**Vertical multistage centrifugal pump for clean water**

**Who and why**
- Building services firms, boiler houses, laundries and growers need more pressure than the mains gives, from a pump that stands in a straight pipe run.

**Duty**
- At least 40 m of head at 17 m³/h, running continuously.
- Clean water up to 70 °C, drinking water included. No rust may enter it.
- Housing rated at 16 bar and tested at 24 bar.
- At most 4 kW at the shaft, on 400 V, 50 Hz.

**Must fit**
- Pipe flanges to EN 1092 DN 50 PN 16, 300 mm face to face, centres 90 mm above the floor.
- Four M12 foundation bolts, 130 mm apart along the pipe and 215 mm across it.
- A face-mounted motor of standard IEC size, IP55, for damp plant rooms.
- Customers' G 1/2 fittings for filling, gauge and drain.

**Limits**
- Height up to 1,000 mm, under low pipework.
- Mass up to 85 kg with motor.

**Service and safety**
- Air can be let out before starting; inlet and outlet sides can both be drained.
- The shaft seal is changed on site with the pipes connected and the pressure housing closed.
- Motor bearings last 20,000 h.
- A 12 mm test finger cannot reach turning parts in use.

**Business**
- 5,000 a year.
- Works cost at most €750, motor included.
- We are a mid-sized pump maker with turning, milling, presswork, sheet-metal work, welding, painting, assembly and a test bay. Regular suppliers offer sand, investment and die castings, forgings, sintered parts, plastic and rubber mouldings, and catalogue items.

**Design reasoning**

**How many stages, and how fast**

17 m³/h is 4.7 l/s. Lifted 45 m, which leaves something over the 40 asked, it takes 2.1 kW, so the 4 kW limit allows for ordinary losses. The real question is how to divide the head.

A two-pole motor turns at about 2,900 rpm. A 105 mm impeller then has a rim speed of 15.9 m/s. With six vanes leaving at 28° and a 9 mm outlet, I expect about 9.7 m/s of swirl, so the ideal head is 15.9 × 9.7 / 9.81 = 15.8 m. At 70 to 80% hydraulic efficiency that is 11 m or more a stage. Four stages, less leakage, should give 42 to 48 m for about 3.3 kW. Both are estimates for the test bay.

Two stages for 40 m need 142 mm wheels. Disc friction goes with the fifth power of diameter, so it would be about 2.3 times that of my four, and the wider housing would push its ends apart with 54 kN instead of 36. Eight small stages at my 45 mm pitch make the pump 1,062 mm high, over the limit. A four-pole motor gives a quarter of the head per wheel: 15 stages, nearly 1.4 m high and about 88 kg. Four stages at two-pole speed it is.

**Holding 16 bar**

A cast barrel would be thicker and heavier, with seats to machine at both ends. I choose a plain sleeve of 304 sheet, 170 mm outside and 1.5 thick, held between a port chamber below and a domed head cover above. At 24 bar its hoop stress is 2.4 × 84.25 / 1.5 = 135 MPa. At 1 mm it would be about 203, which is all that soft 304 has. Each end slides into a socket with a 3.3 mm O-ring in 2.55 mm of room, a 23% squeeze. The seals are radial, so a little axial movement does not open them.

At 16 bar the ends part with 1.6 × π/4 × 170² = 36 kN. Four M16 staybolts outside the sleeve carry this from the motor stool to the base plate. At 45 N m each pulls about 45 / (0.2 × 0.016) = 14 kN. Together that is 56 kN, just above the 54.5 kN of the 24 bar test.

Ports and base in a single iron casting would be cheapest, but the water would touch iron. So the wet castings are 316 and the dry ones, base plate and stool, are painted grey iron. The cost aim decides that split. The port chamber's floor is only 5 mm thick, so the base plate has a 15 mm web directly under it.

The port chamber is investment cast, because the inlet tunnel, the riser and the channel round them to the outlet make one hollow shape. Its flanges have eight holes, two sets of four, so either bolt position fits.

**The stack**

At 5,000 pumps a year I need 20,000 stage shells from the same draw dies. That favours 1 mm pressed 304 over cast bowls, again for cost. Each shell nests on the rounded corner of the one below. Inside, a 120 mm vane plate leaves an 8 mm ring for the rising water, and seven return vanes take out its swirl. Impellers are a 1.5 mm plate, six vanes and a shroud, laser welded.

Leakage back at each impeller eye is held by a PTFE ring of 54.5 bore on a 54 eye, 0.25 mm a side. A fixed ring that close would need every shell to be concentric. Mine floats in a cup and finds its own centre, and the stage's pressure presses it flat on the deck.

Two straps bind the shells so that the stack lifts out whole. Four EPDM pads in the cover, squeezed 2.3 mm, take up its height tolerance. A fork in the port chamber holds one strap lug and stops the stack from turning.

**Thrust, coupling and seal**

Each stage pushes its impeller down with about 0.108 MPa on the 2,089 mm² between eye and shaft, 0.9 kN for four. A thrust bearing in the stool would add a housing and its lubrication. I let the motor carry the thrust. A plain ball bearing there would last an estimated 12,000 to 15,000 h, short of the 20,000, so the 112M motor is ordered with a located 7206 B angular-contact bearing.

The shaft is 316 stainless, 15.95 mm in diameter, with two flats that drive the impellers. Harder 420 resists chlorides less well and can rust in standing tap water. A locknut clamps impellers and spacers against a wire ring in a groove, which saves threading the middle of the shaft. Its thread is greased, as stainless on stainless can seize, and at 20 N m it pulls up to 20 / (0.15 × 0.012) = 11.1 kN. That makes about 200 MPa behind the thread, twist included, and 11.1 kN on 35 mm², about 320 MPa, in the groove; the flats bear about 175. Soft 316 yields near 200, so the shaft is turned from cold-drawn bar with a yield of at least 350. A silicon carbide bearing in the first shell guides the lower end, wetted by the pumped water.

The coupling must hang the pump shaft on the motor's as well as turn it. A one-piece coupling that slides over the key would not by itself hold 0.9 kN of downward pull, so I split it lengthwise and clamp it on both shafts. Two M8 screws at the pump shaft, about 12.5 kN each, hold 0.12 × 25 kN × 16 mm = 48 N m by friction against the motor's 13; a cross pin and the motor's key back that up. The halves are identical sintered parts, bored and tapped. The bought cartridge seal measures 47 mm across its corners and lifts through the stool's 74 mm bore.

The stool has two legs, front and back. That leaves windows left and right for the coupling, the gauge plug and the filling plug. Pressed guards with 4 mm slots cover their upper part, round the coupling; the plugs stay free below.

**Filling and draining**

The filling plug carries a hollow vent screw. The seal's faces lie 372 mm above the floor, and the vent's inner end is centred at 373.5, so in a pump that is true to size and stands level the faces are wet before the motor starts. The drain plug empties the outlet side; an M10 screw behind it opens the riser.

**Putting it together**

1. Weld shells and impellers, and close the neck rings in.
2. Build the stack on the shaft from the top stage down, grease and tighten the locknut, then fit the inlet piece and straps.
3. Set the port chamber on the base. Add O-ring, stack, sleeve and staybolts.
4. Fit the cover with its pads and O-ring, then the stool. Tighten the nuts crosswise.
5. Grease the threads of the seal, the plugs and the vent and inner drain screws, and fit them, then pin and motor. Lift the shaft 1.3 mm off its lower stop, clamp the coupling and lock the seal.
6. Turn by hand, fit the guards, and test for leaks and head.

**Against the brief**

- Head and power: 42 to 48 m and 3.3 kW estimated; to be tested.
- 16 bar, 24 bar test: by calculation the sleeve holds. The bolts' preload is only 3% above the test load, and tightening by torque scatters more than that, so the sleeve's ends may lift slightly in the test; the radial O-rings allow for it. The whole housing is to be proved at 24 bar.
- Water: the wetted parts are stainless, carbide, carbon, PTFE and EPDM, with a nylon insert in the locknut, grease on its thread and on those of the seal, the plugs and the vent and inner drain screws, and thread locker on the strap screws. Drinking-water approval is to be tested.
- Flanges, port height and foundation bolts: met, with 300 mm face to face, 18.1 mm holes on a 125 mm circle, centres 90 mm up, and 13.5 mm foot holes at 130 × 215 mm.
- Motor: met in size and IP55, but a replacement needs the same special bearing.
- G 1/2 fittings: met, three ports.
- Height: met, 882 mm of the 1,000 allowed. Mass: met, 74 kg of 85.
- Venting: air can be let out, but not all of it: the seal's faces lie only 1.5 mm below the vent's centre, and a pocket of air stays above it under the dome. Casting tolerance or a sloping floor can use up that 1.5 mm, so the vent must open higher in the dome before release. Draining: both sides drain, but 7 mm of water stays in the riser.
- Seal change: met, though the 35 kg motor must come off first. That is too heavy for one person, so it is ordered with two lifting eyes on its frame, for two people or a hoist. They reach out past the cowl, so that a sling can rise beside it; on a hoist, a spreader bar must keep its two legs upright and off the cowl.
- Bearing life: with a rating near 20 kN and 1 kN of load, (20/1)³ million turns is 46,000 h; the motor maker must confirm it.
- Test finger: the slots stop it; the way under the guards' edges is to be tested.
- Cost: not costed, so the €750 is not shown; motor, castings, seal, other parts and labour must be priced and added up before release. Pressed stages, iron for dry parts and the use of the motor's bearing serve it.

Three weak spots remain. The pump rocks along the pipe at an estimated 44 to 47 Hz, perhaps 41 to 43 installed, against 48.3 Hz running. A stiffer stool would bring them closer, so I keep the legs slim. For continuous running the gap is still too narrow, and the legs' section must be reworked to widen it before release; first samples must be measured, and a variable-speed drive must skip that band. At 70 °C the staybolts may reach an estimated 25 kN each, so their 45 N m must not be raised. The sleeve's chamfered ends, 0.9 mm wide, would then bear about 210 MPa and may bed in slightly. That costs preload, of which little is spare, so the loss has to be worked out, and the sleeve made thicker if it is too great; the chamfer must stay, as it leads the sleeve into its O-rings. Last, the stool also fits turned half round, which puts the rating plate at the back.

design.py (build123d, millimetres) builds the pieces and their assembly, and ends with product, the parts list, where each made piece names the folder of its shop programs. Its other words: bodies: what moves as one, the first standing still; joins: how the copies of a body hold; joints: a tree, each at 0 in the pose drawn; after: joints that move first; stops: copies that meet at the end of a range; order: each copy with the way it comes from, and how far; show: about six seconds of the product at work; stands: false if it is held, hung or bolted down; mounted: what a wall, door or bench holds; yearly: how many are made in a year; spec: the ratings, loads, sizes and flows of such a product; turn: leaves its place by turning. Part 1 of 2:

FILE: design.py
from math import acos, cos, degrees, radians, sin, sqrt, tan

from build123d import *


DRAFT, CAST_R, SEAM = 1.5, 3, 1
PLAY = 0.1  # on the diameter of the housing's registers
M4, M5, M8, M8_PITCH, M8_DRILL, M8_CLEAR, M8_HEAD = 4, 5, 8, 1.25, 6.8, 9, 14.5
M10, M10_PITCH, M10_DRILL, M10_HEAD = 10, 1.5, 8.5, 17

# Base plate
FOOT_W, FOOT_L, FOOT_T, FOOT_R, FOOT_PARTING = 176, 256, 20, 12, 9
FOOT_HOLE, FOOT_PITCH = 13.5, (130, 215)
SOLE, SOLE_H = 33, 3
RING_D, RING_TOP = 168, 47
RING_BORE, SPIGOT_D, SPIGOT_TOP, WEB_T = 146, 161, 57, 15  # its web backs the port chamber's floor against the pressure
LOBE_D, LOBE_TOP = 26, 36
STAY_PITCH, STAY_D, STAY_ROD, STAY_L, STAY_THREAD, STAY_HOLE = 144, 16, 15, 360, 30, 17

# Sleeve, whose weld is rolled flush, and the socket with an O-ring that takes each end
SLEEVE_D, SLEEVE_L, SLEEVE_Z, RIM_D = 170, 180, 136, 184
SLEEVE_T, SLEEVE_LEAD, SOCKET_D, SOCKET_H = 1.5, (0.6, 2), 170.3, 14
GROOVE_D, GROOVE_W, GROOVE_Z = 175.1, 4.5, 5.5

# Port chamber; its flanges mate with EN 1092 DN 50 PN 16, and have two sets of four holes
PORT_Z, PORT_SPAN, PORT_BORE, MOUTH_D, NECK_D = 90, 300, 50, 65, 60
FLANGE_D, FLANGE_T, FLANGE_PCD, FLANGE_HOLE, FLANGE_HOLES = 165, 20, 125, 18.1, 8
FACE_D, FACE_H, HUB_D, HUB_H = 102, 1, 82, 2
BODY_D, FLARE_Z, DRAIN_Z, ARROW_Z = 170, 124, 74, 100
ARROW = [(-16, -5.5), (4, -5.5), (4, -12), (17, 0), (4, 12), (4, 5.5), (-16, 5.5)]  # cast on, to show the way of the flow
WALL, SKIRT_GAP = 5, 0.5
FLOOR_Z = SPIGOT_TOP + WALL
RISER_D, RISER_BORE, RISER_TOP, RISER_SEAT, RISER_SEAT_H, RISER_LEAD = 72, 58, 122, 62, 8, 2
FORK_Y, FORK_GAP, FORK_TOP = 62, 22, 120.5  # two ribs take a lug and keep the stack from turning
INNER_FACE, INNER_BOSS = 39, 22  # a screw behind the drain plug empties the inlet side
DRAIN_FACE = BODY_D / 2 + 1

# Plugs and their ports: ISO 228 G 1/2
G_HALF, G_PITCH, BOSS_D, PLUG_AF, PLUG_H = 20.955, 1.814, 33, 27, 9
PLUG_L, PLUG_NECK, PORT_L = 14, 18, 16
CORD, GLAND, GLAND_H, GLAND_LEAD = 2.65, 2.1, 3.5, 0.7  # small O-rings and the room that each has
VENT_AF, VENT_HEAD, VENT_GAP = 12, 6, 2
VENT_THREAD, VENT_SEAT, VENT_PORT, POINT = 12.5, 17, 4, tan(radians(31))  # a 90 degree cone beds on the port's edge
VENT_TIP, VENT_TIP_L, VENT_NOSE, VENT_WAY, VENT_HOLE, VENT_HOLE_Z = 7, 5, 2.5, 3, 2, 0.6
VENT_CONE = (VENT_TIP - VENT_PORT) / 2 - VENT_GAP - VENT_SEAT - POINT * (M10_DRILL - VENT_PORT) / 2

# Head cover, from the sleeve's upper end
COVER_Z = SLEEVE_Z + SLEEVE_L
DOME_R, BOSS_Z, BOSS_L, BOSS_TILT = 83, 21, 87, 60
COVER_RIM, CROWN_D, CROWN_TOP = 6, 46, 82
PAD_D, PAD_H, PAD_R, PAD_Z = 12, 16, 57, -2.4  # rubber pads, drawn free and squeezed by 2.3, hold the stack down
POST_D, POST_Z, POCKET_D, POCKET_Z = 17, 7, 11.2, 12.2

# Cartridge seal; its faces lie lower than the vent, so that priming wets them
SEAL_THREAD, SEAL_PITCH, SEAL_NECK, SEAL_FACE, SEAL_AF, SEAL_HEAD = 33, 1.5, 30, 26, 41, 8
SEAL_D, SEAL_TUBE, SEAL_DRUM, SEAL_COLLAR, SEAL_SCREW_Z, SET_SCREW_L = 29, 20, 24, 10, 14, 6

# Motor stool; its top is an IEC 60072 FT130 flange
STOOL_Z, MOTOR_Z, PLATE_W, PLATE_T, PLATE_R = 317, 510, 216, 30, 34
STOOL_H = MOTOR_Z - STOOL_Z
TOP_D, TOP_T, COLLAR_D, COLLAR_T = 160, 10, 140, 9  # the collar stays within the 160 flange
LEG_TOP = STOOL_H - TOP_T - COLLAR_T
LEG_W, WAIST_W, WAIST_Z = 76, 70, 93
LEG_FOOT, LEG_LEAN, LEG_T, RIB_X, RIB_Y, RIB_T = 98, 18, 8, 31, 39, 8
ROOT_R, HEEL_R = 16, 10  # the staybolts bend the plate, so a leg blends into it widely at the sides and behind
STOOL_BORE, TOP_BORE, SPOT_D, SPOT_H = 170, 74, 32, 1
MOTOR_SPIGOT, MOTOR_SPIGOT_H, MOTOR_PCD = 110, 4, 130
REGISTER_H = COVER_Z + COVER_RIM - STOOL_Z
TAG_W, TAG_H, TAG_T, TAG_R, TAG_UP, BUMP_W, BUMP_H, BUMP_UP = 62, 46, 0.5, 2, 36, 24, 8, 32
RIVET_PITCH, RIVET_D, RIVET_L, TAG_HOLE = 54, 2.5, 6, 2.8

# Guards; heights from the lower edge
GUARD_Z, GUARD_H, GUARD_X, BEAD_Z, BEAD_H = 388, 99, 55, 28, 1.5
GUARD_T, GUARD_W, GUARD_TOP_W, GUARD_EAR = 0.8, 110, 77, 49
GUARD_SCREW_PITCH, GUARD_SCREW_Z, GUARD_HOLE = 96, 42, 4.5
LOCK_D, LOCK_BORE, LOCK_T = 7, 4.3, 0.5  # a ribbed spring washer under each head keeps the short screw tight
SLOT_L, SLOT_W, SLOT_ZS, NOTCH_R, NOTCH_H = 32, 4, (39, 46, 53, 60), 25, 2.5  # the notch clears a plug's boss

# Chamber stack; heights of a chamber from the rim that it nests on, of an impeller from its neck ring's deck
STAGES, PITCH, THIN, THICK = 4, 45, 1, 1.5
INLET_T, DISH, DISH_R, DISH_RIM = 2.5, 10, 49, 61  # the inlet piece is dished, to bear the whole pump's head
NESTS = [RISER_TOP + INLET_T + DISH + k * PITCH for k in range(STAGES)]
DECKS = [NESTS[0] - DISH, *NESTS[1:]]
CHAMBER_D, CHAMBER_R, THROAT_D, SKIRT, NEST_ANGLE, SHEET_GAP = 138, 5, 57, 9, 25, 0.15
BAFFLE_D, BAFFLE_HOLE, BAFFLE_Z = 120, 24, 32
RETURN_VANES, RETURN_VANE = 7, (30, 80, 59, 15)  # radius and angle at each end
RETURN_H = PITCH - BAFFLE_Z - 2 * THIN
NECK_RING_D, NECK_RING_BORE, NECK_RING_T, NECK_RING_FLOAT = 75, 54.5, 2, 0.8
CUP_D, CUP_LIP, CUP_T, CUP_RIM, RETAINER_D, RETAINER_HOLE = 80, 75, 0.6, 94, 79.5, 60
STRAP_W, STRAP_T, STRAP_R, HOOK_L, HOOK_Z, HOOK_SLOT = 16, 2, 71, 8, 32, (18, 3)
STRAP_DROP, STRAP_END, STRAP_SLOT = 15, 11, 13  # the slot takes up the stack's height tolerance
LUG_W, LUG_L, LUG_HOLE, WELD_NUT_H = 20, 33, 10.5, 6.5
STRAP_H = NESTS[-1] + HOOK_Z + STRAP_T - RISER_TOP + STRAP_DROP
BEARING_D, BEARING_L, BEARING_Z, JOURNAL_L = 30, 8, 22.5, 24
HOLDER_D, HOLDER_Z, HOLDER_BORE, HOLDER_LEAD = 35, 19, 25, 0.5
CLIP_D, CLIP_BORE, CLIP_T, CLIP_GROOVE = 31, 26.6, 0.5, 0.6

# Rotor; a stage lifts 17 m3/h by 11 m at 2900 rpm
IMPELLER_D, EYE_D, EYE_L, IMPELLER_Z, INLET_W, OUTLET_W = 105, 54, 20.5, 18, 11.5, 9
VANES, VANE = 6, (31, 20, 52, 28)  # radius and angle at each end
BORE, SHAFT_D, FLATS, SHAFT_Z, SHAFT_L = 16, 15.95, 13.5, 114, 333
TAIL_D, TAIL_L, RELIEF_D, RELIEF_L = 12, 24, 9.4, 3.5
SPACER_D, CAP_L, WIRE, STOP_SEAT, STOP_BORE = 22, 8, 1.6, 5, 17.7
SPACER_L = PITCH - THICK
SHORT_SPACER_L = SPACER_L + DISH - JOURNAL_L
ROTOR_TOP = DECKS[-1] + IMPELLER_Z + THICK
STOP_Z, FLATS_TOP = ROTOR_TOP + STOP_SEAT + WIRE / sqrt(2), ROTOR_TOP + 2

# Coupling for an IEC 28 x 60 shaft end with its 8 key; it can be set 3 up or down
MOTOR_SHAFT, MOTOR_SHAFT_L, KEY_W, KEY_L, KEY_TOP = 28, 60, 8, 50, 17
COUPLING_Z, COUPLING_L, COUPLING_STEP, SPLIT, WING_T, BACK_T, BACK_W = 420, 68, 27, 0.5, 16, 24, (18, 28)
CLAMP_HOLES, CLAMP_EDGE, PIN_D, PIN_L, PIN_Z = [(17, 12), (21.5, 52)], 9, 5, 26, 436

# Motor; heights from its flange's face
MOTOR_W, MOTOR_H, COWL_Z, COWL_DOME = 220, 372, 282, 700
FRAME_D, FRAME_Z, SHIELD_D, SHIELD_NECK, SHIELD_Z = 176, 40, 152, 134, 17  # the end shield stays within the 160 flange
FINS, FIN_PITCH, FIN_T, FIN_REACH = 9, 14.5, 3, 106
BOX_REACH, BOX_SEAM, BOX_W, BOX_Z, ENTRY_X, ENTRY_PITCH, ENTRY_D = 134, 98, 132, 177, 79, 50, 31
COWL_R, COWL_T, GRILLE_Z, GRILLE_R, GRILLE_SLOTS, GRILLE_SLOT, LID_PITCH = 60, 2, 352, 64, 24, (60, 6), 96
FAN_D, FAN_H, FAN_Z, FAN_BLADES, MOTOR_JOURNAL, MOTOR_THREAD = 180, 28, 318, 7, 30, 18
LIFT_R, LIFT_Z, LIFT_W, LIFT_T, LIFT_HOLE = 138, 254, 24, 10, 13  # two lifting eyes, whose holes lie outside the cowl's corners

# Sections of the sheet pieces: (radius, height, bend radius) along the upper face
NEST_Z = (CHAMBER_R + THIN - CHAMBER_R * cos(radians(NEST_ANGLE))) / sin(radians(NEST_ANGLE)) - CHAMBER_R
BELL = THIN + SHEET_GAP
CHAMBER = [(THROAT_D / 2, PITCH), (CHAMBER_D / 2, PITCH, CHAMBER_R), (CHAMBER_D / 2, NEST_Z, 2),
           (CHAMBER_D / 2 + BELL, NEST_Z - BELL / tan(radians(NEST_ANGLE)), CHAMBER_R + THIN), (CHAMBER_D / 2 + BELL, 1 - SKIRT)]
COLLAR_R = RISER_SEAT / 2 - SHEET_GAP - INLET_T
INLET = [(COLLAR_R, -DISH - SKIRT), (COLLAR_R, -DISH, CHAMBER_R), (DISH_R, -DISH, CHAMBER_R), (DISH_RIM, 0, 7),
         (CHAMBER_D / 2, 0, CHAMBER_R), (CHAMBER_D / 2, -DISH - INLET_T)]
RETAINER_H = NECK_RING_T + NECK_RING_FLOAT + CUP_T
RETAINER = [(RETAINER_HOLE / 2, RETAINER_H), (RETAINER_D / 2, RETAINER_H, 3 * CUP_T), (RETAINER_D / 2, PLAY)]
CUP = [(CUP_LIP / 2, RETAINER_H + CUP_T), (CUP_D / 2 + CUP_T, RETAINER_H + CUP_T, 3 * CUP_T), (CUP_D / 2 + CUP_T, CUP_T, 2 * CUP_T), (CUP_RIM / 2, CUP_T)]
SHROUD = [(EYE_D / 2 - THIN, -EYE_L), (EYE_D / 2 - THIN, -INLET_W, 5), (IMPELLER_D / 2, -OUTLET_W)]
STRAP = [(-HOOK_L, STRAP_H), (STRAP_T, STRAP_H, 2 * STRAP_T), (STRAP_T, -STRAP_END)]
LUG = [(-LUG_L, STRAP_DROP), (0, STRAP_DROP, 2 * STRAP_T), (0, -STRAP_END)]
GUARD = [(-GUARD_W / 2 - 3, GUARD_T), (-40, GUARD_T, 4), (-29, GUARD_X - RIB_X, 14),
         (29, GUARD_X - RIB_X, 14), (40, GUARD_T, 4), (GUARD_W / 2 + 3, GUARD_T)]
BEAD = [(-3, 0), (BEAD_Z - 4, 0, 2), (BEAD_Z, BEAD_H, 4), (BEAD_Z + 4, 0, 2), (GUARD_H + 3, 0)]

UP, DOWN = (Align.CENTER, Align.CENTER, Align.MIN), (Align.CENTER, Align.CENTER, Align.MAX)
CUT = Mode.SUBTRACT

# Places
STAYS = GridLocations(STAY_PITCH, STAY_PITCH, 2, 2).locations
POSTS = PolarLocations(PAD_R, 4, 45).locations
MOTOR_BOLTS = PolarLocations(MOTOR_PCD / 2, 4, 45).locations
FLANGES = [Rot(0, 90 * side, 0) * Pos(0, 0, PORT_SPAN / 2) for side in (-1, 1)]
DRAIN = Pos(0, -DRAIN_FACE, DRAIN_Z - PORT_Z) * Rot(90, 0, 0)
INNER_DRAIN = DRAIN * Pos(0, 0, INNER_FACE - DRAIN_FACE)
GAUGE, FILL = (Pos(0, 0, BOSS_Z) * Rot(0, side * BOSS_TILT, 0) * Pos(0, 0, BOSS_L) for side in (-1, 1))
TAG = Pos(0, -LEG_FOOT, PLATE_T) * Rot(90 - LEG_LEAN, 0, 0) * Pos(0, TAG_UP)
RIVETS = GridLocations(RIVET_PITCH, 0, 2, 1).locations
GUARDS = [Rot(0, 0, turn) * Pos(RIB_X, 0, GUARD_Z - STOOL_Z) * Plane.YZ.location for turn in (0, 180)]
GUARD_SCREWS = [Pos(side * GUARD_SCREW_PITCH / 2, GUARD_SCREW_Z) for side in (-1, 1)]
SEAL_SCREWS = [Pos(0, 0, SEAL_SCREW_Z) * place * Rot(0, 90, 0) for place in PolarLocations(SHAFT_D / 2 + SET_SCREW_L, 3)]


def outline(points, plane=Plane.XZ):
    """A sketch through corners (u, v), or (u, v, radius) where they are round."""
    with BuildSketch(plane) as sketch:
        Polygon(*[p[:2] for p in points], align=None)
        for u, v, radius in (p for p in points if len(p) == 3):
            fillet(sketch.vertices().sort_by_distance((u, v, 0))[0], radius)
    return sketch.sketch


def mirrored(edge):
    """These corners, and their mirror images in u = 0."""
    return edge + [(-u, *rest) for u, *rest in edge[::-1]]


def sheet(points, thickness, plane=Plane.XZ):
    """The section of a sheet that lies to the right of a line through these corners."""
    with BuildSketch(plane) as sketch:
        with BuildLine():
            FilletPolyline([p[:2] for p in points], radius=[p[2] for p in points[1:-1]])
            offset(amount=thickness, side=Side.RIGHT)
        make_face()
    return sketch.sketch


def ring(outer, inner, height):
    with BuildPart() as part:
        Cylinder(outer / 2, height, align=UP)
        Hole(inner / 2)
    return part.part


def hexagon(flats, height):
    """A hexagon on z = 0 whose corners are turned off at both ends."""
    r, corner = flats / 2 - 0.2, flats / 10
    with BuildPart() as part:
        with BuildSketch():
            RegularPolygon(flats / 2, 6, major_radius=False)
        extrude(amount=height)
        revolve(outline([(0, 0), (r, 0), (r + 2 * corner, corner), (r + 2 * corner, height - corner), (r, height), (0, height)]), mode=Mode.INTERSECT)
    return part.part


def socket():
    """The room for a sleeve's end and its O-ring, with a lead-in."""
    r = SOCKET_D / 2
    with BuildPart() as part:
        revolve(outline([(0, 0), (r, 0), (r, SOCKET_H - 1), (r + 1, SOCKET_H), (0, SOCKET_H)]))
        with Locations((0, 0, GROOVE_Z)):
            Cylinder(GROOVE_D / 2, GROOVE_W, align=UP)
    return part.part


def port(thread, neck, depth):
    """The room for a thread and the O-ring on its neck, with a lead-in."""
    r = neck / 2 + GLAND
    with BuildPart() as part:
        revolve(outline([(0, GLAND), (r + GLAND_LEAD + GLAND, GLAND), (r, -GLAND_LEAD), (r, -GLAND_H), (0, -GLAND_H)]))
        Cylinder(thread / 2, depth, align=DOWN)
    return part.part


def vane_arc(r1, angle1, r2, angle2):
    """The arc that crosses two circles at these angles: its radius, how far off its centre is, and the angles of its ends."""
    radius = (r2**2 - r1**2) / (2 * (r2 * cos(radians(angle2)) - r1 * cos(radians(angle1))))
    off = sqrt(r2**2 + radius**2 - 2 * r2 * radius * cos(radians(angle2)))
    inner, outer = (degrees(acos((r**2 - off**2 - radius**2) / (2 * off * radius))) for r in (r1, r2))
    return radius, off, inner, outer


def vane(ends, height):
    """A vane that sweeps back from an anticlockwise turn about z."""
    radius, off, inner, outer = vane_arc(*ends)
    with BuildPart() as part:
        with BuildSketch(Plane(Pos(off, 0) * Rot(90, outer, 0))):
            with Locations((radius, height / 2)):
                Rectangle(THIN, abs(height))
        revolve(axis=Axis((off, 0, 0), (0, 0, 1)), revolution_arc=inner - outer)
    return part.part


def level(part, z):
    return part.edges().filter_by(lambda e: all(abs((e @ t).Z - z) < 0.01 for t in (0, 0.4, 1)))


def base_plate_casting():
    with BuildPart() as crown:
        with Locations((0, 0, FOOT_T)):
            Cone(RING_D / 2 + 1, RING_D / 2, RING_TOP - FOOT_T, align=UP)
        with BuildSketch(Plane.XY.offset(FOOT_T)):
            with PolarLocations(STAY_PITCH / sqrt(2) - LOBE_D / 2, 4, 45):
                SlotCenterToCenter(LOBE_D, LOBE_D + 1)
        extrude(amount=LOBE_TOP - FOOT_T, taper=DRAFT)
        fillet(crown.edges(Select.NEW) - level(crown, FOOT_T), CAST_R)
        with Locations((0, 0, FOOT_T)):
            Cylinder(FOOT_L / 2, FOOT_T, align=DOWN)
        fillet(level(crown, FOOT_T).sort_by(SortBy.LENGTH)[:-1], CAST_R - 0.5)
        with Locations((0, 0, FOOT_PARTING)):
            Box(FOOT_W - 4, FOOT_L - 20, RING_TOP, align=UP, mode=Mode.INTERSECT)
    with BuildPart() as part:
        with BuildSketch(Plane.XY.offset(FOOT_PARTING), mode=Mode.PRIVATE) as plan:
            RectangleRounded(FOOT_W, FOOT_L, FOOT_R)
        extrude(plan.sketch, -FOOT_PARTING, taper=DRAFT)
        extrude(plan.sketch, SEAM, taper=45)
        extrude(part.faces().sort_by(Axis.Z)[-1], FOOT_T - FOOT_PARTING - SEAM, taper=DRAFT)
        fillet(level(part, FOOT_T), CAST_R)
        for plane, half in ((Plane.XZ, FOOT_W / 2 - SOLE), (Plane.YZ, FOOT_L / 2 - SOLE)):  # it stands on four soles
            extrude(outline([(-half, 0), (half, 0), (half - 6, SOLE_H), (6 - half, SOLE_H)], plane), FOOT_L, both=True, mode=CUT)
        add(crown)
        with Locations((0, 0, RING_TOP)):
            Cylinder((SPIGOT_D - PLAY) / 2, SPIGOT_TOP - RING_TOP, align=UP)
        revolve(outline([(0, 0), (RING_BORE / 2, 0), (RING_BORE / 2 - 2, SPIGOT_TOP - WEB_T, 2 * CAST_R), (0, SPIGOT_TOP - WEB_T)]), mode=CUT)
    return part.part


def make_base_plate():
    with BuildPart() as part:
        add(base_plate_casting())
        with Locations(STAYS):
            Hole(STAY_D / 2)
        with GridLocations(*FOOT_PITCH, 2, 2):
            Hole(FOOT_HOLE / 2)
    return part.part

def port_chamber_casting():
    foot, floor, seat, riser = (z - PORT_Z for z in (RING_TOP + SKIRT_GAP, FLOOR_Z, SLEEVE_Z, RISER_TOP))
    r, face, rim = BODY_D / 2, PORT_SPAN / 2, SEAM - FLANGE_D / 2
    front, middle, back = (face - FACE_H - k * FLANGE_T / 2 for k in range(3))
    with BuildPart() as channel:  # leads round the inlet's tunnel and riser to the outlet
        with Locations((0, 0, floor)):
            Cylinder(r - WALL, seat - floor, align=UP)
            Hole(RISER_D / 2)
        with BuildSketch(Plane.YZ):
            with Locations((0, floor)):
                SlotCenterToCenter(-2 * floor, NECK_D, rotation=90)
        extrude(amount=-r, mode=CUT)
        with BuildSketch(Plane(DRAIN)):
            with Locations((0, -BOSS_D / 2)):
                SlotCenterToCenter(BOSS_D, BOSS_D, rotation=90)
        extrude(amount=-PORT_L, mode=CUT)
        fillet(level(channel, floor), 2)
    with BuildPart() as part:
        revolve(outline([(0, floor - WALL), (r - WALL, floor - WALL, 2), (r - WALL, foot), (r, foot),
                         (r, FLARE_Z - PORT_Z), (RIM_D / 2, seat, 5), (RIM_D / 2, seat + SOCKET_H), (0, seat + SOCKET_H)], Plane.YZ))
        for plane in (Plane.XZ, Plane.XZ.rotated((0, 0, 180))):
            revolve(outline([(0, 0), (face, 0), (face, -FACE_D / 2), (front, -FACE_D / 2), (front, rim, 2),
                             (middle + SEAM, rim), (middle, rim - SEAM), (middle - SEAM, rim), (back, rim, CAST_R), (back, -HUB_D / 2),
                             (back - HUB_H, HUB_H - HUB_D / 2), (back - HUB_H, -NECK_D / 2, 4), (0, -NECK_D / 2)], plane), Axis.X)
        fillet(part.edges().filter_by(GeomType.BSPLINE), CAST_R)
        with Locations(DRAIN):
            Cylinder(BOSS_D / 2, WALL, align=DOWN)
        extrude(outline(ARROW, Plane(Pos(0, 2 - r, ARROW_Z - PORT_Z) * Rot(90, 0, 0))), 4, taper=35)
        add(channel, mode=CUT)
        with BuildSketch(Plane.XY.offset(floor - 1)):
            with Locations((0, -INNER_FACE - 0.5)):
                RectangleRounded(INNER_BOSS, INNER_BOSS, 2, align=(Align.CENTER, Align.MIN))
        extrude(amount=DRAIN_Z - FLOOR_Z + INNER_BOSS / 2 + 1)
        with BuildSketch(Plane.XY.offset(floor - 1)):
            with Locations((0, FORK_Y)), GridLocations(FORK_GAP + WALL, 0, 2, 1):
                RectangleRounded(WALL, r - CAST_R - FORK_Y, 2, align=(Align.CENTER, Align.MIN))
        extrude(amount=FORK_TOP - FLOOR_Z + 1)
        with Locations((0, 0, riser)):
            Cylinder(r - WALL, SLEEVE_L, align=UP, mode=CUT)
            Hole(RISER_BORE / 2, riser - floor)
        for flange, reach in zip(FLANGES, (face, face - r + 3 * WALL)):
            with Locations(flange):
                CounterSinkHole(PORT_BORE / 2, MOUTH_D / 2, reach, 40)
    return part.part

def make_port_chamber():
    with BuildPart() as part:
        add(port_chamber_casting())
        with Locations((0, 0, SPIGOT_TOP - PORT_Z)):
            Cylinder(SPIGOT_D / 2, SPIGOT_TOP, align=DOWN, mode=CUT)
        with Locations((0, 0, SLEEVE_Z - PORT_Z)):
            add(socket(), mode=CUT)
        with Locations((0, 0, RISER_TOP - PORT_Z)):
            CounterSinkHole(RISER_SEAT / 2, RISER_SEAT / 2 + RISER_LEAD, RISER_SEAT_H, 90)
        with Locations(FLANGES), PolarLocations(FLANGE_PCD / 2, FLANGE_HOLES):
            Hole(FLANGE_HOLE / 2, FLANGE_T + 2 * FACE_H)
        with Locations(DRAIN):
            add(port(G_HALF, PLUG_NECK, PORT_L), mode=CUT)
        with Locations(INNER_DRAIN):
            Cylinder(M10_HEAD / 2, WALL, align=UP, mode=CUT)
            Cylinder(M10 / 2, PORT_L, align=DOWN, mode=CUT)
    return part.part


def make_sleeve():
    r, (side, lead) = SLEEVE_D / 2, SLEEVE_LEAD
    with BuildPart() as part:
        revolve(outline([(r - SLEEVE_T, 0), (r - side, 0), (r, lead), (r, SLEEVE_L - lead), (r - side, SLEEVE_L), (r - SLEEVE_T, SLEEVE_L)]))
    return part.part


def head_cover_casting():
    with BuildPart() as room:  # under the dome, round the seal's boss and four posts for the pads
        Sphere(DOME_R - WALL, 0, 90, align=UP, rotation=(0, 0, 90))
        with Locations((0, 0, CROWN_TOP - PORT_L)):
            Cylinder(CROWN_D / 2 - 2, PORT_L, align=UP, mode=CUT)
        fillet(room.edges(Select.NEW), 2)
        with Locations((0, 0, POST_Z)), Locations(POSTS):
            Cylinder(POST_D / 2, DOME_R, align=UP, mode=CUT)
        fillet(room.edges(Select.NEW) - level(room, POST_Z), 1.5)
    with BuildPart() as part:
        Sphere(DOME_R, 0, 90, align=UP, rotation=(0, 0, 90))
        Cylinder(CROWN_D / 2, CROWN_TOP, align=UP)
        with Locations(GAUGE, FILL):
            Cylinder(BOSS_D / 2, BOSS_L / 2, align=DOWN)
        fillet(part.edges(Select.NEW), CAST_R)
        with Locations((0, 0, COVER_RIM)):
            Cylinder((RIM_D - PLAY) / 2, COVER_RIM + SOCKET_H, align=DOWN)
        chamfer(part.edges().filter_by(GeomType.CIRCLE).group_by(SortBy.RADIUS)[-1], 1)
        add(room, mode=CUT)
        with Locations(POSTS):
            Hole(POCKET_D / 2, POCKET_Z)
    return part.part


def make_head_cover():
    with BuildPart() as part:
        add(head_cover_casting())
        add(socket(), rotation=(180, 0, 0), mode=CUT)
        with Locations((0, 0, CROWN_TOP)):
            add(port(SEAL_THREAD, SEAL_NECK, PORT_L + 1), mode=CUT)
        with Locations(GAUGE, FILL):
            add(port(G_HALF, PLUG_NECK, 2 * PORT_L), mode=CUT)
    return part.part


def motor_stool_casting():
    def leg(z):
        return LEG_FOOT - (z - PLATE_T) * tan(radians(LEG_LEAN))

    toe, sunk = LEG_FOOT + CAST_R, PLATE_T - 1
    with BuildPart() as legs:
        foot = [(LEG_FOOT - LEG_T, PLATE_T, HEEL_R), (RIB_Y, PLATE_T), (RIB_Y, sunk), (toe, sunk), (toe, PLATE_T), (LEG_FOOT, PLATE_T, CAST_R)]
        extrude(outline([*foot, (leg(LEG_TOP), LEG_TOP), (leg(LEG_TOP) - LEG_T, LEG_TOP)], Plane.YZ), LEG_W, both=True)
        edge = [(LEG_W, sunk), (LEG_W, PLATE_T), (LEG_W / 2, PLATE_T, ROOT_R), (WAIST_W / 2, WAIST_Z, 300), (LEG_W / 2, LEG_TOP)]
        extrude(outline(mirrored(edge)), PLATE_W, both=True, mode=Mode.INTERSECT)
        mirror(about=Plane.XZ)
    with BuildPart() as ribs:  # two behind each leg carry the guards
        extrude(outline([(-RIB_Y, PLATE_T - 10), (2 - leg(PLATE_T), PLATE_T - 10), (5 - leg(LEG_TOP), LEG_TOP), (-RIB_Y, LEG_TOP)], Plane.YZ), RIB_X + CAST_R, both=True)
        with BuildSketch(Plane(TAG * Pos(0, 0, 0.2 - LEG_T * cos(radians(LEG_LEAN))) * Rot(-90, 0, 0))):
            with GridLocations(2 * RIB_X - RIB_T, 0, 3, 1):
                RectangleRounded(2 * (RIB_X - RIB_T), LEG_FOOT, CAST_R, align=(Align.CENTER, Align.MIN))
        extrude(amount=STOOL_H, both=True, mode=CUT)
        mirror(about=Plane.XZ)
    with BuildPart() as part:
        with BuildSketch(Plane.XY.offset(PLATE_T)):
            RectangleRounded(PLATE_W, PLATE_W, PLATE_R)
        extrude(amount=-PLATE_T, taper=DRAFT)
        fillet(level(part, 0), 2 * CAST_R)
        fillet(level(part, PLATE_T), CAST_R)
        revolve(outline([(0, LEG_TOP), (COLLAR_D / 2, LEG_TOP, 1), (COLLAR_D / 2, STOOL_H - TOP_T, CAST_R), (TOP_D / 2, STOOL_H - TOP_T),
                         (TOP_D / 2, STOOL_H - 1), (TOP_D / 2 - 1, STOOL_H), (0, STOOL_H)]))
        add(legs)
        fillet(level(part, LEG_TOP).filter_by(GeomType.LINE), CAST_R)
        add(ribs)
        revolve(outline([(0, 0), (STOOL_BORE / 2, 0), (STOOL_BORE / 2, PLATE_T + 5), (RIB_Y, CROWN_TOP), (0, CROWN_TOP)]), mode=CUT)
        with Locations((0, 0, STOOL_H)):
            Hole(TOP_BORE / 2, TOP_T + COLLAR_T)
        with BuildSketch(Plane(TAG * Pos(0, BUMP_UP))):
            with BuildLine():
                arc = SagittaArc((BUMP_W / 2, 0), (-BUMP_W / 2, 0), -BUMP_H)
                Line(arc @ 1, arc @ 0)
            make_face()
        extrude(amount=1.5, taper=40)
    return part.part


def make_motor_stool():
    with BuildPart() as part:
        add(motor_stool_casting())
        Cylinder(RIM_D / 2, REGISTER_H, align=UP, mode=CUT)
        with Locations((0, 0, STOOL_H)):
            Hole(MOTOR_SPIGOT / 2, MOTOR_SPIGOT_H)
        with Locations([Pos(0, 0, STOOL_H - TOP_T) * place for place in MOTOR_BOLTS]):
            Cylinder(M8_CLEAR / 2, TOP_T, align=UP, mode=CUT)
            Cylinder(M8_HEAD / 2, 2 * COLLAR_T, align=DOWN, mode=CUT)
        with Locations([Pos(0, 0, PLATE_T) * place for place in STAYS]):
            CounterBoreHole(STAY_HOLE / 2, SPOT_D / 2, SPOT_H)
        with Locations([guard * screw for guard in GUARDS for screw in GUARD_SCREWS]):
            Hole(M4 / 2, RIB_T)
        with Locations([TAG * rivet for rivet in RIVETS]):
            Hole(RIVET_D / 2, RIVET_L + 1)
    return part.part


def make_staybolt():
    with BuildPart() as part:
        Cylinder(STAY_ROD / 2, STAY_L, align=UP)
        with Locations((0, 0, 0), (0, 0, STAY_L - STAY_THREAD)):
            Cylinder(STAY_D / 2, STAY_THREAD, align=UP)
        chamfer(level(part, 0) + level(part, STAY_L), 1)
    return part.part


def make_plug():
    with BuildPart() as part:
        add(hexagon(PLUG_AF, PLUG_H))
        Cylinder(PLUG_NECK / 2, GLAND_H, align=DOWN)
        with Locations((0, 0, -GLAND_H)):
            Cylinder(G_HALF / 2, PLUG_L - GLAND_H, align=DOWN)
        chamfer(level(part, -PLUG_L), 1.5)
    return part.part


def make_filling_plug():
    seat = PLUG_H - VENT_SEAT
    with BuildPart() as part:
        add(make_plug())
        revolve(outline([(0, seat - POINT * M10_DRILL / 2), (M10_DRILL / 2, seat), (M10_DRILL / 2, PLUG_H), (0, PLUG_H)]), mode=CUT)
        with Locations((0, 0, PLUG_H)):
            CounterBoreHole(VENT_PORT / 2, M10 / 2, VENT_THREAD)
    return part.part


def make_vent_screw():
    r, tip, cone = M10 / 2, VENT_TIP / 2, VENT_CONE
    with BuildPart() as part:
        add(hexagon(VENT_AF, VENT_HEAD))
        revolve(outline([(0, cone - VENT_NOSE), (tip - VENT_NOSE, cone - VENT_NOSE), (tip, cone), (tip, cone + VENT_TIP_L),
                         (r, cone + VENT_TIP_L + r - tip), (r, -VENT_GAP), (r - 1, -VENT_GAP), (r - 1, 0), (0, 0)]))
        with Locations((0, 0, cone + VENT_HOLE_Z)):  # air passes the cone, enters at the side and leaves through the head
            Cylinder(VENT_HOLE / 2, M10, rotation=(90, 0, 0), mode=CUT)
            Cylinder(VENT_WAY / 2, 2 * VENT_SEAT, align=UP, mode=CUT)
    return part.part


def make_inlet_piece():
    with BuildPart() as part:
        revolve(sheet(INLET, INLET_T))
    return part.part


def make_lug():
    with BuildPart() as part:
        extrude(sheet(LUG, STRAP_T), LUG_W / 2, both=True)
        with Locations(Plane.YZ):
            Hole(LUG_HOLE / 2)
    return part.part


def make_strap():
    with BuildPart() as part:
        extrude(sheet(STRAP, STRAP_T), STRAP_W / 2, both=True)
        with BuildSketch(Plane.YZ):
            SlotOverall(STRAP_SLOT, M8_CLEAR, rotation=90)
        extrude(amount=STRAP_T, mode=CUT)
    return part.part


def make_chamber():
    with BuildPart() as part:
        revolve(sheet(CHAMBER, THIN))
    return part.part


def make_top_diffuser():
    with BuildPart() as part:
        add(make_chamber())
        with BuildSketch(Plane.XZ):
            with Locations((0, HOOK_Z + HOOK_SLOT[1] / 2)):
                RectangleRounded(*HOOK_SLOT, 0.5)
        extrude(amount=CHAMBER_D, both=True, mode=CUT)
    return part.part


def make_vane_plate():
    return ring(BAFFLE_D, BAFFLE_HOLE, THIN)


def make_return_vane():
    return vane(RETURN_VANE, RETURN_H)


def make_neck_ring():
    return ring(NECK_RING_D, NECK_RING_BORE, NECK_RING_T)


def make_neck_ring_cup():
    with BuildPart() as part:
        revolve(sheet(CUP, CUP_T))
    return part.part


def make_retainer():
    """The cup's rim is rolled over it; its skirt meets the deck before it can pinch the neck ring."""
    with BuildPart() as part:
        revolve(sheet(RETAINER, CUP_T))
    return part.part


def make_bearing_holder():
    seat = BEARING_Z - HOLDER_Z
    with BuildPart() as part:
        add(ring(HOLDER_D, HOLDER_BORE, BAFFLE_Z - HOLDER_Z))
        with Locations(Rot(180, 0, 0)):
            CounterSinkHole(BEARING_D / 2, BEARING_D / 2 + HOLDER_LEAD, seat + BEARING_L, 90)
        with Locations((0, 0, seat)):
            Cylinder(CLIP_D / 2, CLIP_GROOVE, align=DOWN, mode=CUT)
    return part.part


def make_pad():
    with BuildPart() as part:
        Cylinder(PAD_D / 2, PAD_H, align=UP)
    return part.part


def make_shaft():
    with BuildPart() as part:
        revolve(outline([(0, 0), (TAIL_D / 2, 0), (TAIL_D / 2, TAIL_L - RELIEF_L), (RELIEF_D / 2, TAIL_L - RELIEF_L),
                         (RELIEF_D / 2, TAIL_L), (SHAFT_D / 2, TAIL_L), (SHAFT_D / 2, SHAFT_L - 2.5), (SHAFT_D / 2 - 1, SHAFT_L), (0, SHAFT_L)]))
        chamfer(level(part, 0), 1.2)
        with Locations((0, 0, STOP_Z - SHAFT_Z)):
            Torus(BORE / 2, WIRE / 2, mode=CUT)
        with GridLocations(0, FLATS - PLAY + BORE, 1, 2):
            Box(BORE, BORE, FLATS_TOP - SHAFT_Z, align=UP, mode=CUT)
        with Locations(Pos(0, 0, PIN_Z - SHAFT_Z) * Rot(0, 90, 0)):
            Hole(PIN_D / 2)
    return part.part


def make_impeller_plate():
    with BuildPart() as part:
        Cylinder(IMPELLER_D / 2, THICK, align=UP)
        with BuildSketch():
            Circle((BORE + PLAY) / 2)
            Rectangle(2 * BORE, FLATS, mode=Mode.INTERSECT)
        extrude(amount=THICK, mode=CUT)
    return part.part


def make_impeller_vane():
    with BuildPart() as part:
        add(vane(VANE, -INLET_W))
        revolve(outline([SHROUD[0], (IMPELLER_D / 2, -EYE_L), SHROUD[2], SHROUD[1][:2]]), mode=CUT)
    return part.part


def make_impeller_shroud():
    with BuildPart() as part:
        revolve(sheet(SHROUD, THIN))
    return part.part


def make_spacer():
    return ring(SPACER_D, BORE, SPACER_L)


def make_short_spacer():
    return ring(SPACER_D, BORE, SHORT_SPACER_L)


def make_end_cover():
    return ring(SPACER_D, BORE, CAP_L)


def make_stop_cover():
    with BuildPart() as part:
        add(ring(SPACER_D, BORE, CAP_L))
        revolve(outline([(0, STOP_SEAT - BORE / 2), (STOP_BORE / 2, STOP_SEAT + (STOP_BORE - BORE) / 2), (STOP_BORE / 2, CAP_L), (0, CAP_L)]), mode=CUT)
    return part.part


def make_coupling_half():
    def plan(low, high, radius):
        edge = [(low, 0, radius), (low, 21, 6), (high, 36, 6), (high, COUPLING_L, radius)]
        return outline(mirrored(edge), Plane.YZ.offset(SPLIT))

    with BuildPart() as part:
        extrude(plan(*(y + CLAMP_EDGE for y, z in CLAMP_HOLES), 6), WING_T - SPLIT)
        extrude(plan(*(w / 2 for w in BACK_W), 2), BACK_T - SPLIT)
        Hole(BORE / 2)
        with Locations((0, 0, COUPLING_STEP)):
            Cylinder(MOTOR_SHAFT / 2, COUPLING_L, align=UP, mode=CUT)
            Box(2 * KEY_TOP + 0.6, KEY_W + PLAY, COUPLING_L, align=UP, mode=CUT)
        with BuildSketch(Plane.YZ):
            with Locations(CLAMP_HOLES):
                Circle(M8_CLEAR / 2)
            with Locations([(-y, z) for y, z in CLAMP_HOLES]):
                Circle(M8 / 2)
        extrude(amount=BACK_T, mode=CUT)
        with Locations(Pos(0, 0, PIN_Z - COUPLING_Z) * Rot(0, -90, 0)):
            Hole(PIN_D / 2 + PLAY, PIN_L / 2 + SPLIT)
    return part.part

def guard_pressing():
    """A guard with its bead, before it is trimmed and pierced."""
    with BuildPart() as part:
        with BuildLine(Plane.XZ) as path:
            FilletPolyline([p[:2] for p in GUARD], radius=[p[2] for p in GUARD[1:-1]])
        sweep(sheet(BEAD, GUARD_T, Plane(Pos(path.line @ 0) * Plane.YZ.location)), path.line)
    return part.part


def make_guard():
    edge = [(GUARD_W / 2, 0, 4), (GUARD_W / 2, GUARD_EAR, 4), (GUARD_TOP_W / 2, GUARD_H, 2)]
    with BuildPart() as part:
        add(guard_pressing())
        with BuildSketch():
            add(outline(mirrored(edge), Plane.XY))
            with Locations(GUARD_SCREWS):
                Circle(GUARD_HOLE / 2, mode=CUT)
            with Locations([(0, z) for z in SLOT_ZS]):
                SlotOverall(SLOT_L, SLOT_W, mode=CUT)
            with Locations((0, NOTCH_H - NOTCH_R)):
                Circle(NOTCH_R, mode=CUT)
        extrude(amount=GUARD_X, both=True, mode=Mode.INTERSECT)
    return part.part


def make_rating_plate():
    with BuildPart() as part:
        with BuildSketch():
            RectangleRounded(TAG_W, TAG_H, TAG_R)
            with Locations(RIVETS):
                Circle(TAG_HOLE / 2, mode=CUT)
        extrude(amount=TAG_T)
    return part.part

def make_motor():
    half, core, spigot, flange = MOTOR_W / 2, FRAME_D / 2, (MOTOR_SPIGOT - PLAY / 2) / 2, TOP_D / 2
    with BuildPart() as cowl:
        with BuildSketch(Plane.XY.offset(COWL_Z)):
            RectangleRounded(MOTOR_W, MOTOR_W, COWL_R)
        extrude(amount=MOTOR_H / 2, taper=1)
        with Locations((0, 0, MOTOR_H - COWL_DOME)):
            Sphere(COWL_DOME, rotation=(90, 0, 0), mode=Mode.INTERSECT)
        fillet(cowl.faces().sort_by(Axis.Z)[-1].edges(), 8)
        with BuildSketch(Plane.XY.offset(COWL_Z)):
            RectangleRounded(MOTOR_W - 2 * COWL_T, MOTOR_W - 2 * COWL_T, COWL_R - COWL_T)
        extrude(amount=GRILLE_Z - COWL_Z, taper=1, mode=CUT)
        with BuildSketch(Plane.XY.offset(MOTOR_H)):  # air inlet
            with PolarLocations(GRILLE_R, GRILLE_SLOTS):
                SlotOverall(*GRILLE_SLOT)
        extrude(amount=GRILLE_Z - MOTOR_H, mode=CUT)
    with BuildPart() as box:
        with BuildSketch(Plane.YZ.offset(-BOX_SEAM), mode=Mode.PRIVATE) as seam:
            with Locations((0, BOX_Z)):
                RectangleRounded(BOX_W, BOX_W, 12)
        extrude(seam.sketch, BOX_SEAM - core / 2)
        chamfer(box.edges().group_by(Axis.X)[0], 2.5)
        extrude(seam.sketch, BOX_SEAM - BOX_REACH, taper=6)
        fillet(box.edges().group_by(Axis.X)[0], 6)
        with Locations(Pos(-BOX_REACH, 0, BOX_Z) * Rot(0, -90, 0)), GridLocations(LID_PITCH, LID_PITCH, 2, 2):  # lid screws
            Hole(6, 4)
            Cylinder(4.5, 4, align=DOWN)
            Box(9, 1.2, 3, mode=CUT)
        with Locations(Pos(-ENTRY_X, -BOX_W / 2, BOX_Z) * Rot(90, 0, 0)), GridLocations(0, ENTRY_PITCH, 1, 2):  # plugged M25 cable entries
            Cone(ENTRY_D / 2, ENTRY_D / 2 - 2, 4, align=UP)
    with BuildPart() as eye:
        with BuildSketch(Plane.XZ):
            with Locations((LIFT_R, LIFT_Z)):
                Circle(LIFT_W / 2)
                Rectangle(LIFT_R - core + 10, LIFT_W, align=(Align.MAX, Align.CENTER))
                Circle(LIFT_HOLE / 2, mode=CUT)
        extrude(amount=LIFT_T / 2, both=True)
    fin = [(FINS * FIN_PITCH / 2, FRAME_Z), (FIN_REACH, FRAME_Z + 10, 4), (FIN_REACH, COWL_Z - 14), (half - 1.5, COWL_Z - 6), (half - 1.5, COWL_Z + 8)]
    with BuildPart() as part:
        rib = extrude(outline(mirrored(fin)), FIN_T / 2, both=True, mode=Mode.PRIVATE)
        with PolarLocations(0, 2, angular_range=180), GridLocations(0, FIN_PITCH, 1, FINS):
            add(rib)
        revolve(outline([(0, 0), (spigot - 8, 0), (spigot - 8, 0.5 - MOTOR_SPIGOT_H), (spigot, 0.5 - MOTOR_SPIGOT_H), (spigot, 0), (flange, 0), (flange, TOP_T, 2),
                         (SHIELD_NECK / 2, TOP_T, 2), (SHIELD_NECK / 2, SHIELD_Z), (SHIELD_D / 2, SHIELD_Z, 6), (SHIELD_D / 2, FRAME_Z),
                         (core, FRAME_Z + 6), (core, FAN_Z - 8, 12), (0, FAN_Z - 8)]))
        Hole(MOTOR_JOURNAL / 2 + PLAY)
        with Locations(MOTOR_BOLTS):
            Hole(M8 / 2, MOTOR_THREAD)
        add([cowl.part, box.part])
        with PolarLocations(0, 2, 135):
            add(eye.part)
    return part.part


def make_motor_shaft():
    with BuildPart() as part:
        Cylinder(MOTOR_SHAFT / 2, MOTOR_SHAFT_L, align=DOWN)
        Cylinder(MOTOR_JOURNAL / 2, FAN_Z + FAN_H, align=UP)
        with BuildSketch(Plane.YZ):
            with Locations((0, -MOTOR_SHAFT_L / 2)):
                SlotOverall(KEY_L, KEY_W, rotation=90)
        extrude(amount=KEY_TOP)
        with Locations((0, 0, FAN_Z)):  # cooling fan
            Cylinder(FRAME_D / 2 - 8, FIN_T, align=DOWN)
            with PolarLocations(FAN_D / 4, FAN_BLADES):
                Box(FAN_D / 2, FIN_T, FAN_H, align=UP)
    return part.part


def make_seal_body():
    with BuildPart() as part:
        add(hexagon(SEAL_AF, SEAL_HEAD))
        Cylinder(SEAL_NECK / 2, SEAL_FACE, align=DOWN)
        with Locations((0, 0, -GLAND_H)):
            Cylinder(SEAL_THREAD / 2, PLUG_L - GLAND_H, align=DOWN)
        Hole(SEAL_TUBE / 2 + 0.5)
    return part.part


def make_seal_rotor():
    with BuildPart() as part:
        with Locations((0, 0, SEAL_SCREW_Z)):
            Cylinder(SEAL_TUBE / 2, SEAL_SCREW_Z + SEAL_FACE, align=DOWN)
            Cylinder(SEAL_D / 2, SEAL_COLLAR)
        with Locations((0, 0, -SEAL_FACE)):
            Cylinder(SEAL_D / 2, SEAL_DRUM, align=DOWN)
        Hole(SHAFT_D / 2)
        with Locations(SEAL_SCREWS):
            Hole(M5 / 2, SET_SCREW_L + 2)
    return part.part


def make_bearing_sleeve():
    return ring(SPACER_D - 0.06, BORE, JOURNAL_L)


def make_bearing_ring():
    return ring(BEARING_D + 0.05, SPACER_D, BEARING_L)


def make_o_ring(bore, cord):
    with BuildPart() as part:
        Torus((bore + cord) / 2, cord / 2)
    return part.part


def make_stop_ring():
    with BuildPart() as part:
        Torus(BORE / 2, WIRE / 2)
        with Locations((BORE / 2, 0)):
            Box(4, 3, 4, mode=CUT)
    return part.part


def make_bearing_clip():
    with BuildPart() as part:
        add(ring(CLIP_D, CLIP_BORE, CLIP_T))
        with Locations((CLIP_D / 2, 0)):
            Box(8, 6, 4, mode=CUT)
    return part.part


def make_nut(d, flats, height, collar=0):
    with BuildPart() as part:
        add(hexagon(flats, height))
        Cylinder(flats / 2 - 1, height + collar, align=UP)
        Hole(d / 2)
    return part.part


def make_weld_nut():
    with BuildPart() as part:
        add(hexagon(14, WELD_NUT_H))
        Cylinder((LUG_HOLE - PLAY) / 2, 0.9, align=DOWN)
        Hole(M8 / 2)
    return part.part


def make_hex_screw(d, length, flats, head):
    with BuildPart() as part:
        add(hexagon(flats, head))
        Cylinder(d / 2, length, align=DOWN)
    return part.part


def make_socket_screw(d, length, key, head_d=0, head_h=0, edge=0):
    with BuildPart() as part:
        Cylinder(d / 2, length, align=DOWN)
        chamfer(level(part, -length), 0.5)
        if head_d:
            Cylinder(head_d / 2, head_h, align=UP)
            fillet(level(part, head_h), edge)
        with BuildSketch(Plane.XY.offset(head_h)):
            RegularPolygon(key / 2, 6, major_radius=False)
        extrude(amount=-0.7 * key, mode=CUT)
    return part.part


def make_drive_rivet():
    with BuildPart() as part:
        Cylinder(RIVET_D / 2 + 0.05, RIVET_L, align=DOWN)
        Cylinder(2.3, 1.6, align=UP)
        fillet(level(part, 1.6), 1.5)
    return part.part


def at(z):
    return Pos(0, 0, z)


FLIP = Rot(180, 0, 0)
STRAPS = [at(RISER_TOP - STRAP_DROP) * place for place in PolarLocations(STRAP_R, 2, 90)]
PORTS = [at(PORT_Z) * DRAIN, at(COVER_Z) * GAUGE, at(COVER_Z) * FILL]
VENT = PORTS[2] * at(PLUG_H + VENT_GAP)

if __name__ == "__main__":
    staybolt, washer, nut = make_staybolt(), ring(30, 17, 3), make_nut(STAY_D, 24, 14.8)
    plug, plug_ring, sleeve_ring, pad = make_plug(), make_o_ring(PLUG_NECK, CORD), make_o_ring(169, 3.3), make_pad()
    chamber, vane_plate, return_vane = make_chamber(), make_vane_plate(), make_return_vane()
    cup, neck_ring, retainer, lug, strap = make_neck_ring_cup(), make_neck_ring(), make_retainer(), make_lug(), make_strap()
    plate, blade, shroud, spacer = make_impeller_plate(), make_impeller_vane(), make_impeller_shroud(), make_spacer()
    half, guard, lock_washer, rivet = make_coupling_half(), make_guard(), ring(LOCK_D, LOCK_BORE, LOCK_T), make_drive_rivet()
    strap_nut, strap_screw = make_weld_nut(), make_hex_screw(M8, 12, 13, 5.3)
    clamp_screw, motor_screw = make_socket_screw(M8, 30, 6, 13, 8, 0.8), make_socket_screw(M8, 25, 6, 13, 8, 0.8)
    guard_screw, set_screw = make_socket_screw(M4, 8, 2.5, 7.6, 2.2, 1.9), make_socket_screw(M5, SET_SCREW_L, 2.5)
    impellers, halves = [at(z + IMPELLER_Z) for z in DECKS], [at(COUPLING_Z) * Rot(0, 0, turn) for turn in (0, 180)]
    groove, nut_z = GROOVE_Z + GROOVE_W / 2, STOOL_Z + PLATE_T - SPOT_H
    assembly = Compound(children=[
        at(0) * make_base_plate(),  # Base plate-1
        at(PORT_Z) * make_port_chamber(),  # Port chamber-1
        at(SLEEVE_Z) * Rot(0, 0, 90) * make_sleeve(),  # Sleeve-1
        *[at(z) * sleeve_ring for z in (SLEEVE_Z + groove, COVER_Z - groove)],  # Sleeve O-ring
        at(COVER_Z) * make_head_cover(),  # Head cover-1
        *[at(COVER_Z + PAD_Z) * place * pad for place in POSTS],  # Pad
        at(STOOL_Z) * make_motor_stool(),  # Motor stool-1
        *[at(LOBE_TOP - STAY_THREAD) * place * staybolt for place in STAYS],  # Staybolt
        *[at(nut_z) * place * washer for place in STAYS],  # Staybolt washer
        *[at(nut_z + 3) * place * nut for place in STAYS],  # Staybolt nut
        at(PORT_Z) * INNER_DRAIN * make_socket_screw(M10, 10, 8, 16, 10, 1),  # Inner drain screw-1
        *[place * plug for place in PORTS[:2]],  # Plug
        PORTS[2] * make_filling_plug(),  # Filling plug-1
        *[place * at(-GLAND_H / 2) * plug_ring for place in PORTS],  # Plug O-ring
        VENT * make_vent_screw(),  # Vent screw-1
        at(NESTS[0]) * make_inlet_piece(),  # Inlet piece-1
        *[place * lug for place in STRAPS],  # Lug
        *[place * strap for place in STRAPS],  # Strap
        *[place * Rot(0, -90, 0) * at(STRAP_T) * strap_nut for place in STRAPS],  # Strap nut
        *[place * Rot(0, 90, 0) * at(STRAP_T) * strap_screw for place in STRAPS],  # Strap screw
        *[at(z) * chamber for z in NESTS[:-1]],  # Chamber
        at(NESTS[-1]) * make_top_diffuser(),  # Top diffuser-1
        *[at(z + BAFFLE_Z) * vane_plate for z in NESTS],  # Vane plate
        *[at(z + BAFFLE_Z + THIN) * place * return_vane for z in NESTS for place in PolarLocations(0, RETURN_VANES)],  # Return vane
        *[at(z) * cup for z in DECKS],  # Neck ring cup
        *[at(z) * neck_ring for z in DECKS],  # Neck ring
        *[at(z) * retainer for z in DECKS],  # Retainer
        at(NESTS[0] + HOLDER_Z) * make_bearing_holder(),  # Bearing holder-1
        at(NESTS[0] + BEARING_Z) * make_bearing_ring(),  # Bearing ring-1
        at(NESTS[0] + BEARING_Z - CLIP_GROOVE) * make_bearing_clip(),  # Bearing clip-1
        at(SHAFT_Z) * make_shaft(),  # Shaft-1
        at(STOP_Z) * make_stop_ring(),  # Stop ring-1
        at(ROTOR_TOP) * make_stop_cover(),  # Stop cover-1
        *[place * plate for place in impellers],  # Impeller plate
        *[place * turn * blade for place in impellers for turn in PolarLocations(0, VANES)],  # Impeller vane
        *[place * shroud for place in impellers],  # Impeller shroud
        impellers[0] * at(THICK) * make_bearing_sleeve(),  # Bearing sleeve-1
        impellers[0] * at(THICK + JOURNAL_L) * make_short_spacer(),  # Short spacer-1
        *[place * at(THICK) * spacer for place in impellers[1:-1]],  # Spacer
        impellers[0] * at(-CAP_L) * make_end_cover(),  # End cover-1
        impellers[0] * at(-CAP_L) * FLIP * ring(24, 13, 2.5),  # Shaft washer-1
        impellers[0] * at(-CAP_L - 2.5) * FLIP * make_nut(TAIL_D, 18, 10.8, 3.6),  # Shaft nut-1
        at(COVER_Z + CROWN_TOP) * make_seal_body(),  # Seal body-1
        at(COVER_Z + CROWN_TOP) * make_seal_rotor(),  # Seal rotor-1
        at(COVER_Z + CROWN_TOP - GLAND_H / 2) * make_o_ring(SEAL_NECK, CORD),  # Seal O-ring-1
        *[at(COVER_Z + CROWN_TOP) * place * set_screw for place in SEAL_SCREWS],  # Set screw
        at(PIN_Z) * Rot(0, 90, 0) * at(-PIN_L / 2) * Cylinder(PIN_D / 2, PIN_L, align=UP),  # Shaft pin-1
        *[place * half for place in halves],  # Coupling half
        *[place * Pos(WING_T, y, z) * Rot(0, 90, 0) * clamp_screw for place in halves for y, z in CLAMP_HOLES],  # Coupling screw
        at(MOTOR_Z) * make_motor(),  # Motor-1
        at(MOTOR_Z) * make_motor_shaft(),  # Motor shaft-1
        *[at(MOTOR_Z - TOP_T) * place * FLIP * motor_screw for place in MOTOR_BOLTS],  # Motor screw
        *[at(STOOL_Z) * place * guard for place in GUARDS],  # Guard
        *[at(STOOL_Z) * place * screw * at(GUARD_T) * lock_washer for place in GUARDS for screw in GUARD_SCREWS],  # Guard lock washer
        *[at(STOOL_Z) * place * screw * at(GUARD_T + LOCK_T) * guard_screw for place in GUARDS for screw in GUARD_SCREWS],  # Guard screw
        at(STOOL_Z) * TAG * make_rating_plate(),  # Rating plate-1
        *[at(STOOL_Z) * TAG * place * at(TAG_T) * rivet for place in RIVETS],  # Drive rivet
    ])


def copies(name, count, group=0):
    """The names of one set of copies: the vanes of stage 2, say."""
    return [f"{name}-{group * count + k + 1}" for k in range(count)]


def put(names, way=(0, 0, 1), travel=60):
    return {"put": [names] if isinstance(names, str) else names, "from": list(way), "travel": travel}


def normal(place):
    return list(place.z_axis.direction)


def unscrews(name, moves, on, place, pitch, turns):
    return {"name": name, "type": "screw", "on": on, "moves": moves, "at": list(place.position), "axis": normal(place),
            "pitch": pitch, "range": [0, 360 * turns], "comes_out": True}


BELOW, PLUG_TURNS = (0, 0, -1), 11
SHELLS = ["Inlet piece-1", *copies("Chamber", STAGES - 1), "Top diffuser-1"]


def impeller_steps(n):
    return [{"group": f"impeller {n}", "steps": [{"put": [f"Impeller plate-{n}"]}, put(copies("Impeller vane", VANES, n - 1), BELOW), put(f"Impeller shroud-{n}", BELOW)]},
            put(f"@impeller {n}", BELOW, 220)]


def shell_steps(n):
    """Welds shell n (0 is the inlet piece), shuts a neck ring in all but the top one, and slides it over the shaft."""
    steps = [{"put": [SHELLS[n]]}]
    if n:
        steps += [put(copies("Return vane", RETURN_VANES, n - 1), BELOW), put(f"Vane plate-{n}", BELOW)]
    else:
        for k, side in ((1, -1), (2, 1)):
            steps += [{"group": f"lug {k}", "steps": [{"put": [f"Lug-{k}"]}, put(f"Strap nut-{k}", (0, side, 0))]}, put(f"@lug {k}", BELOW)]
    steps += [put("Bearing holder-1", BELOW)] * (n == 1) + [put(f"{name}-{n + 1}") for name in ("Neck ring cup", "Neck ring", "Retainer")] * (n < STAGES)
    return [{"group": f"shell {n}", "steps": steps + [put("Bearing ring-1", BELOW), put("Bearing clip-1", BELOW)] * (n == 1)}, put(f"@shell {n}", BELOW, 220)]


stack = [{"put": ["Shaft-1"]}, put("Stop ring-1", travel=170), put("Stop cover-1", BELOW, 200)]
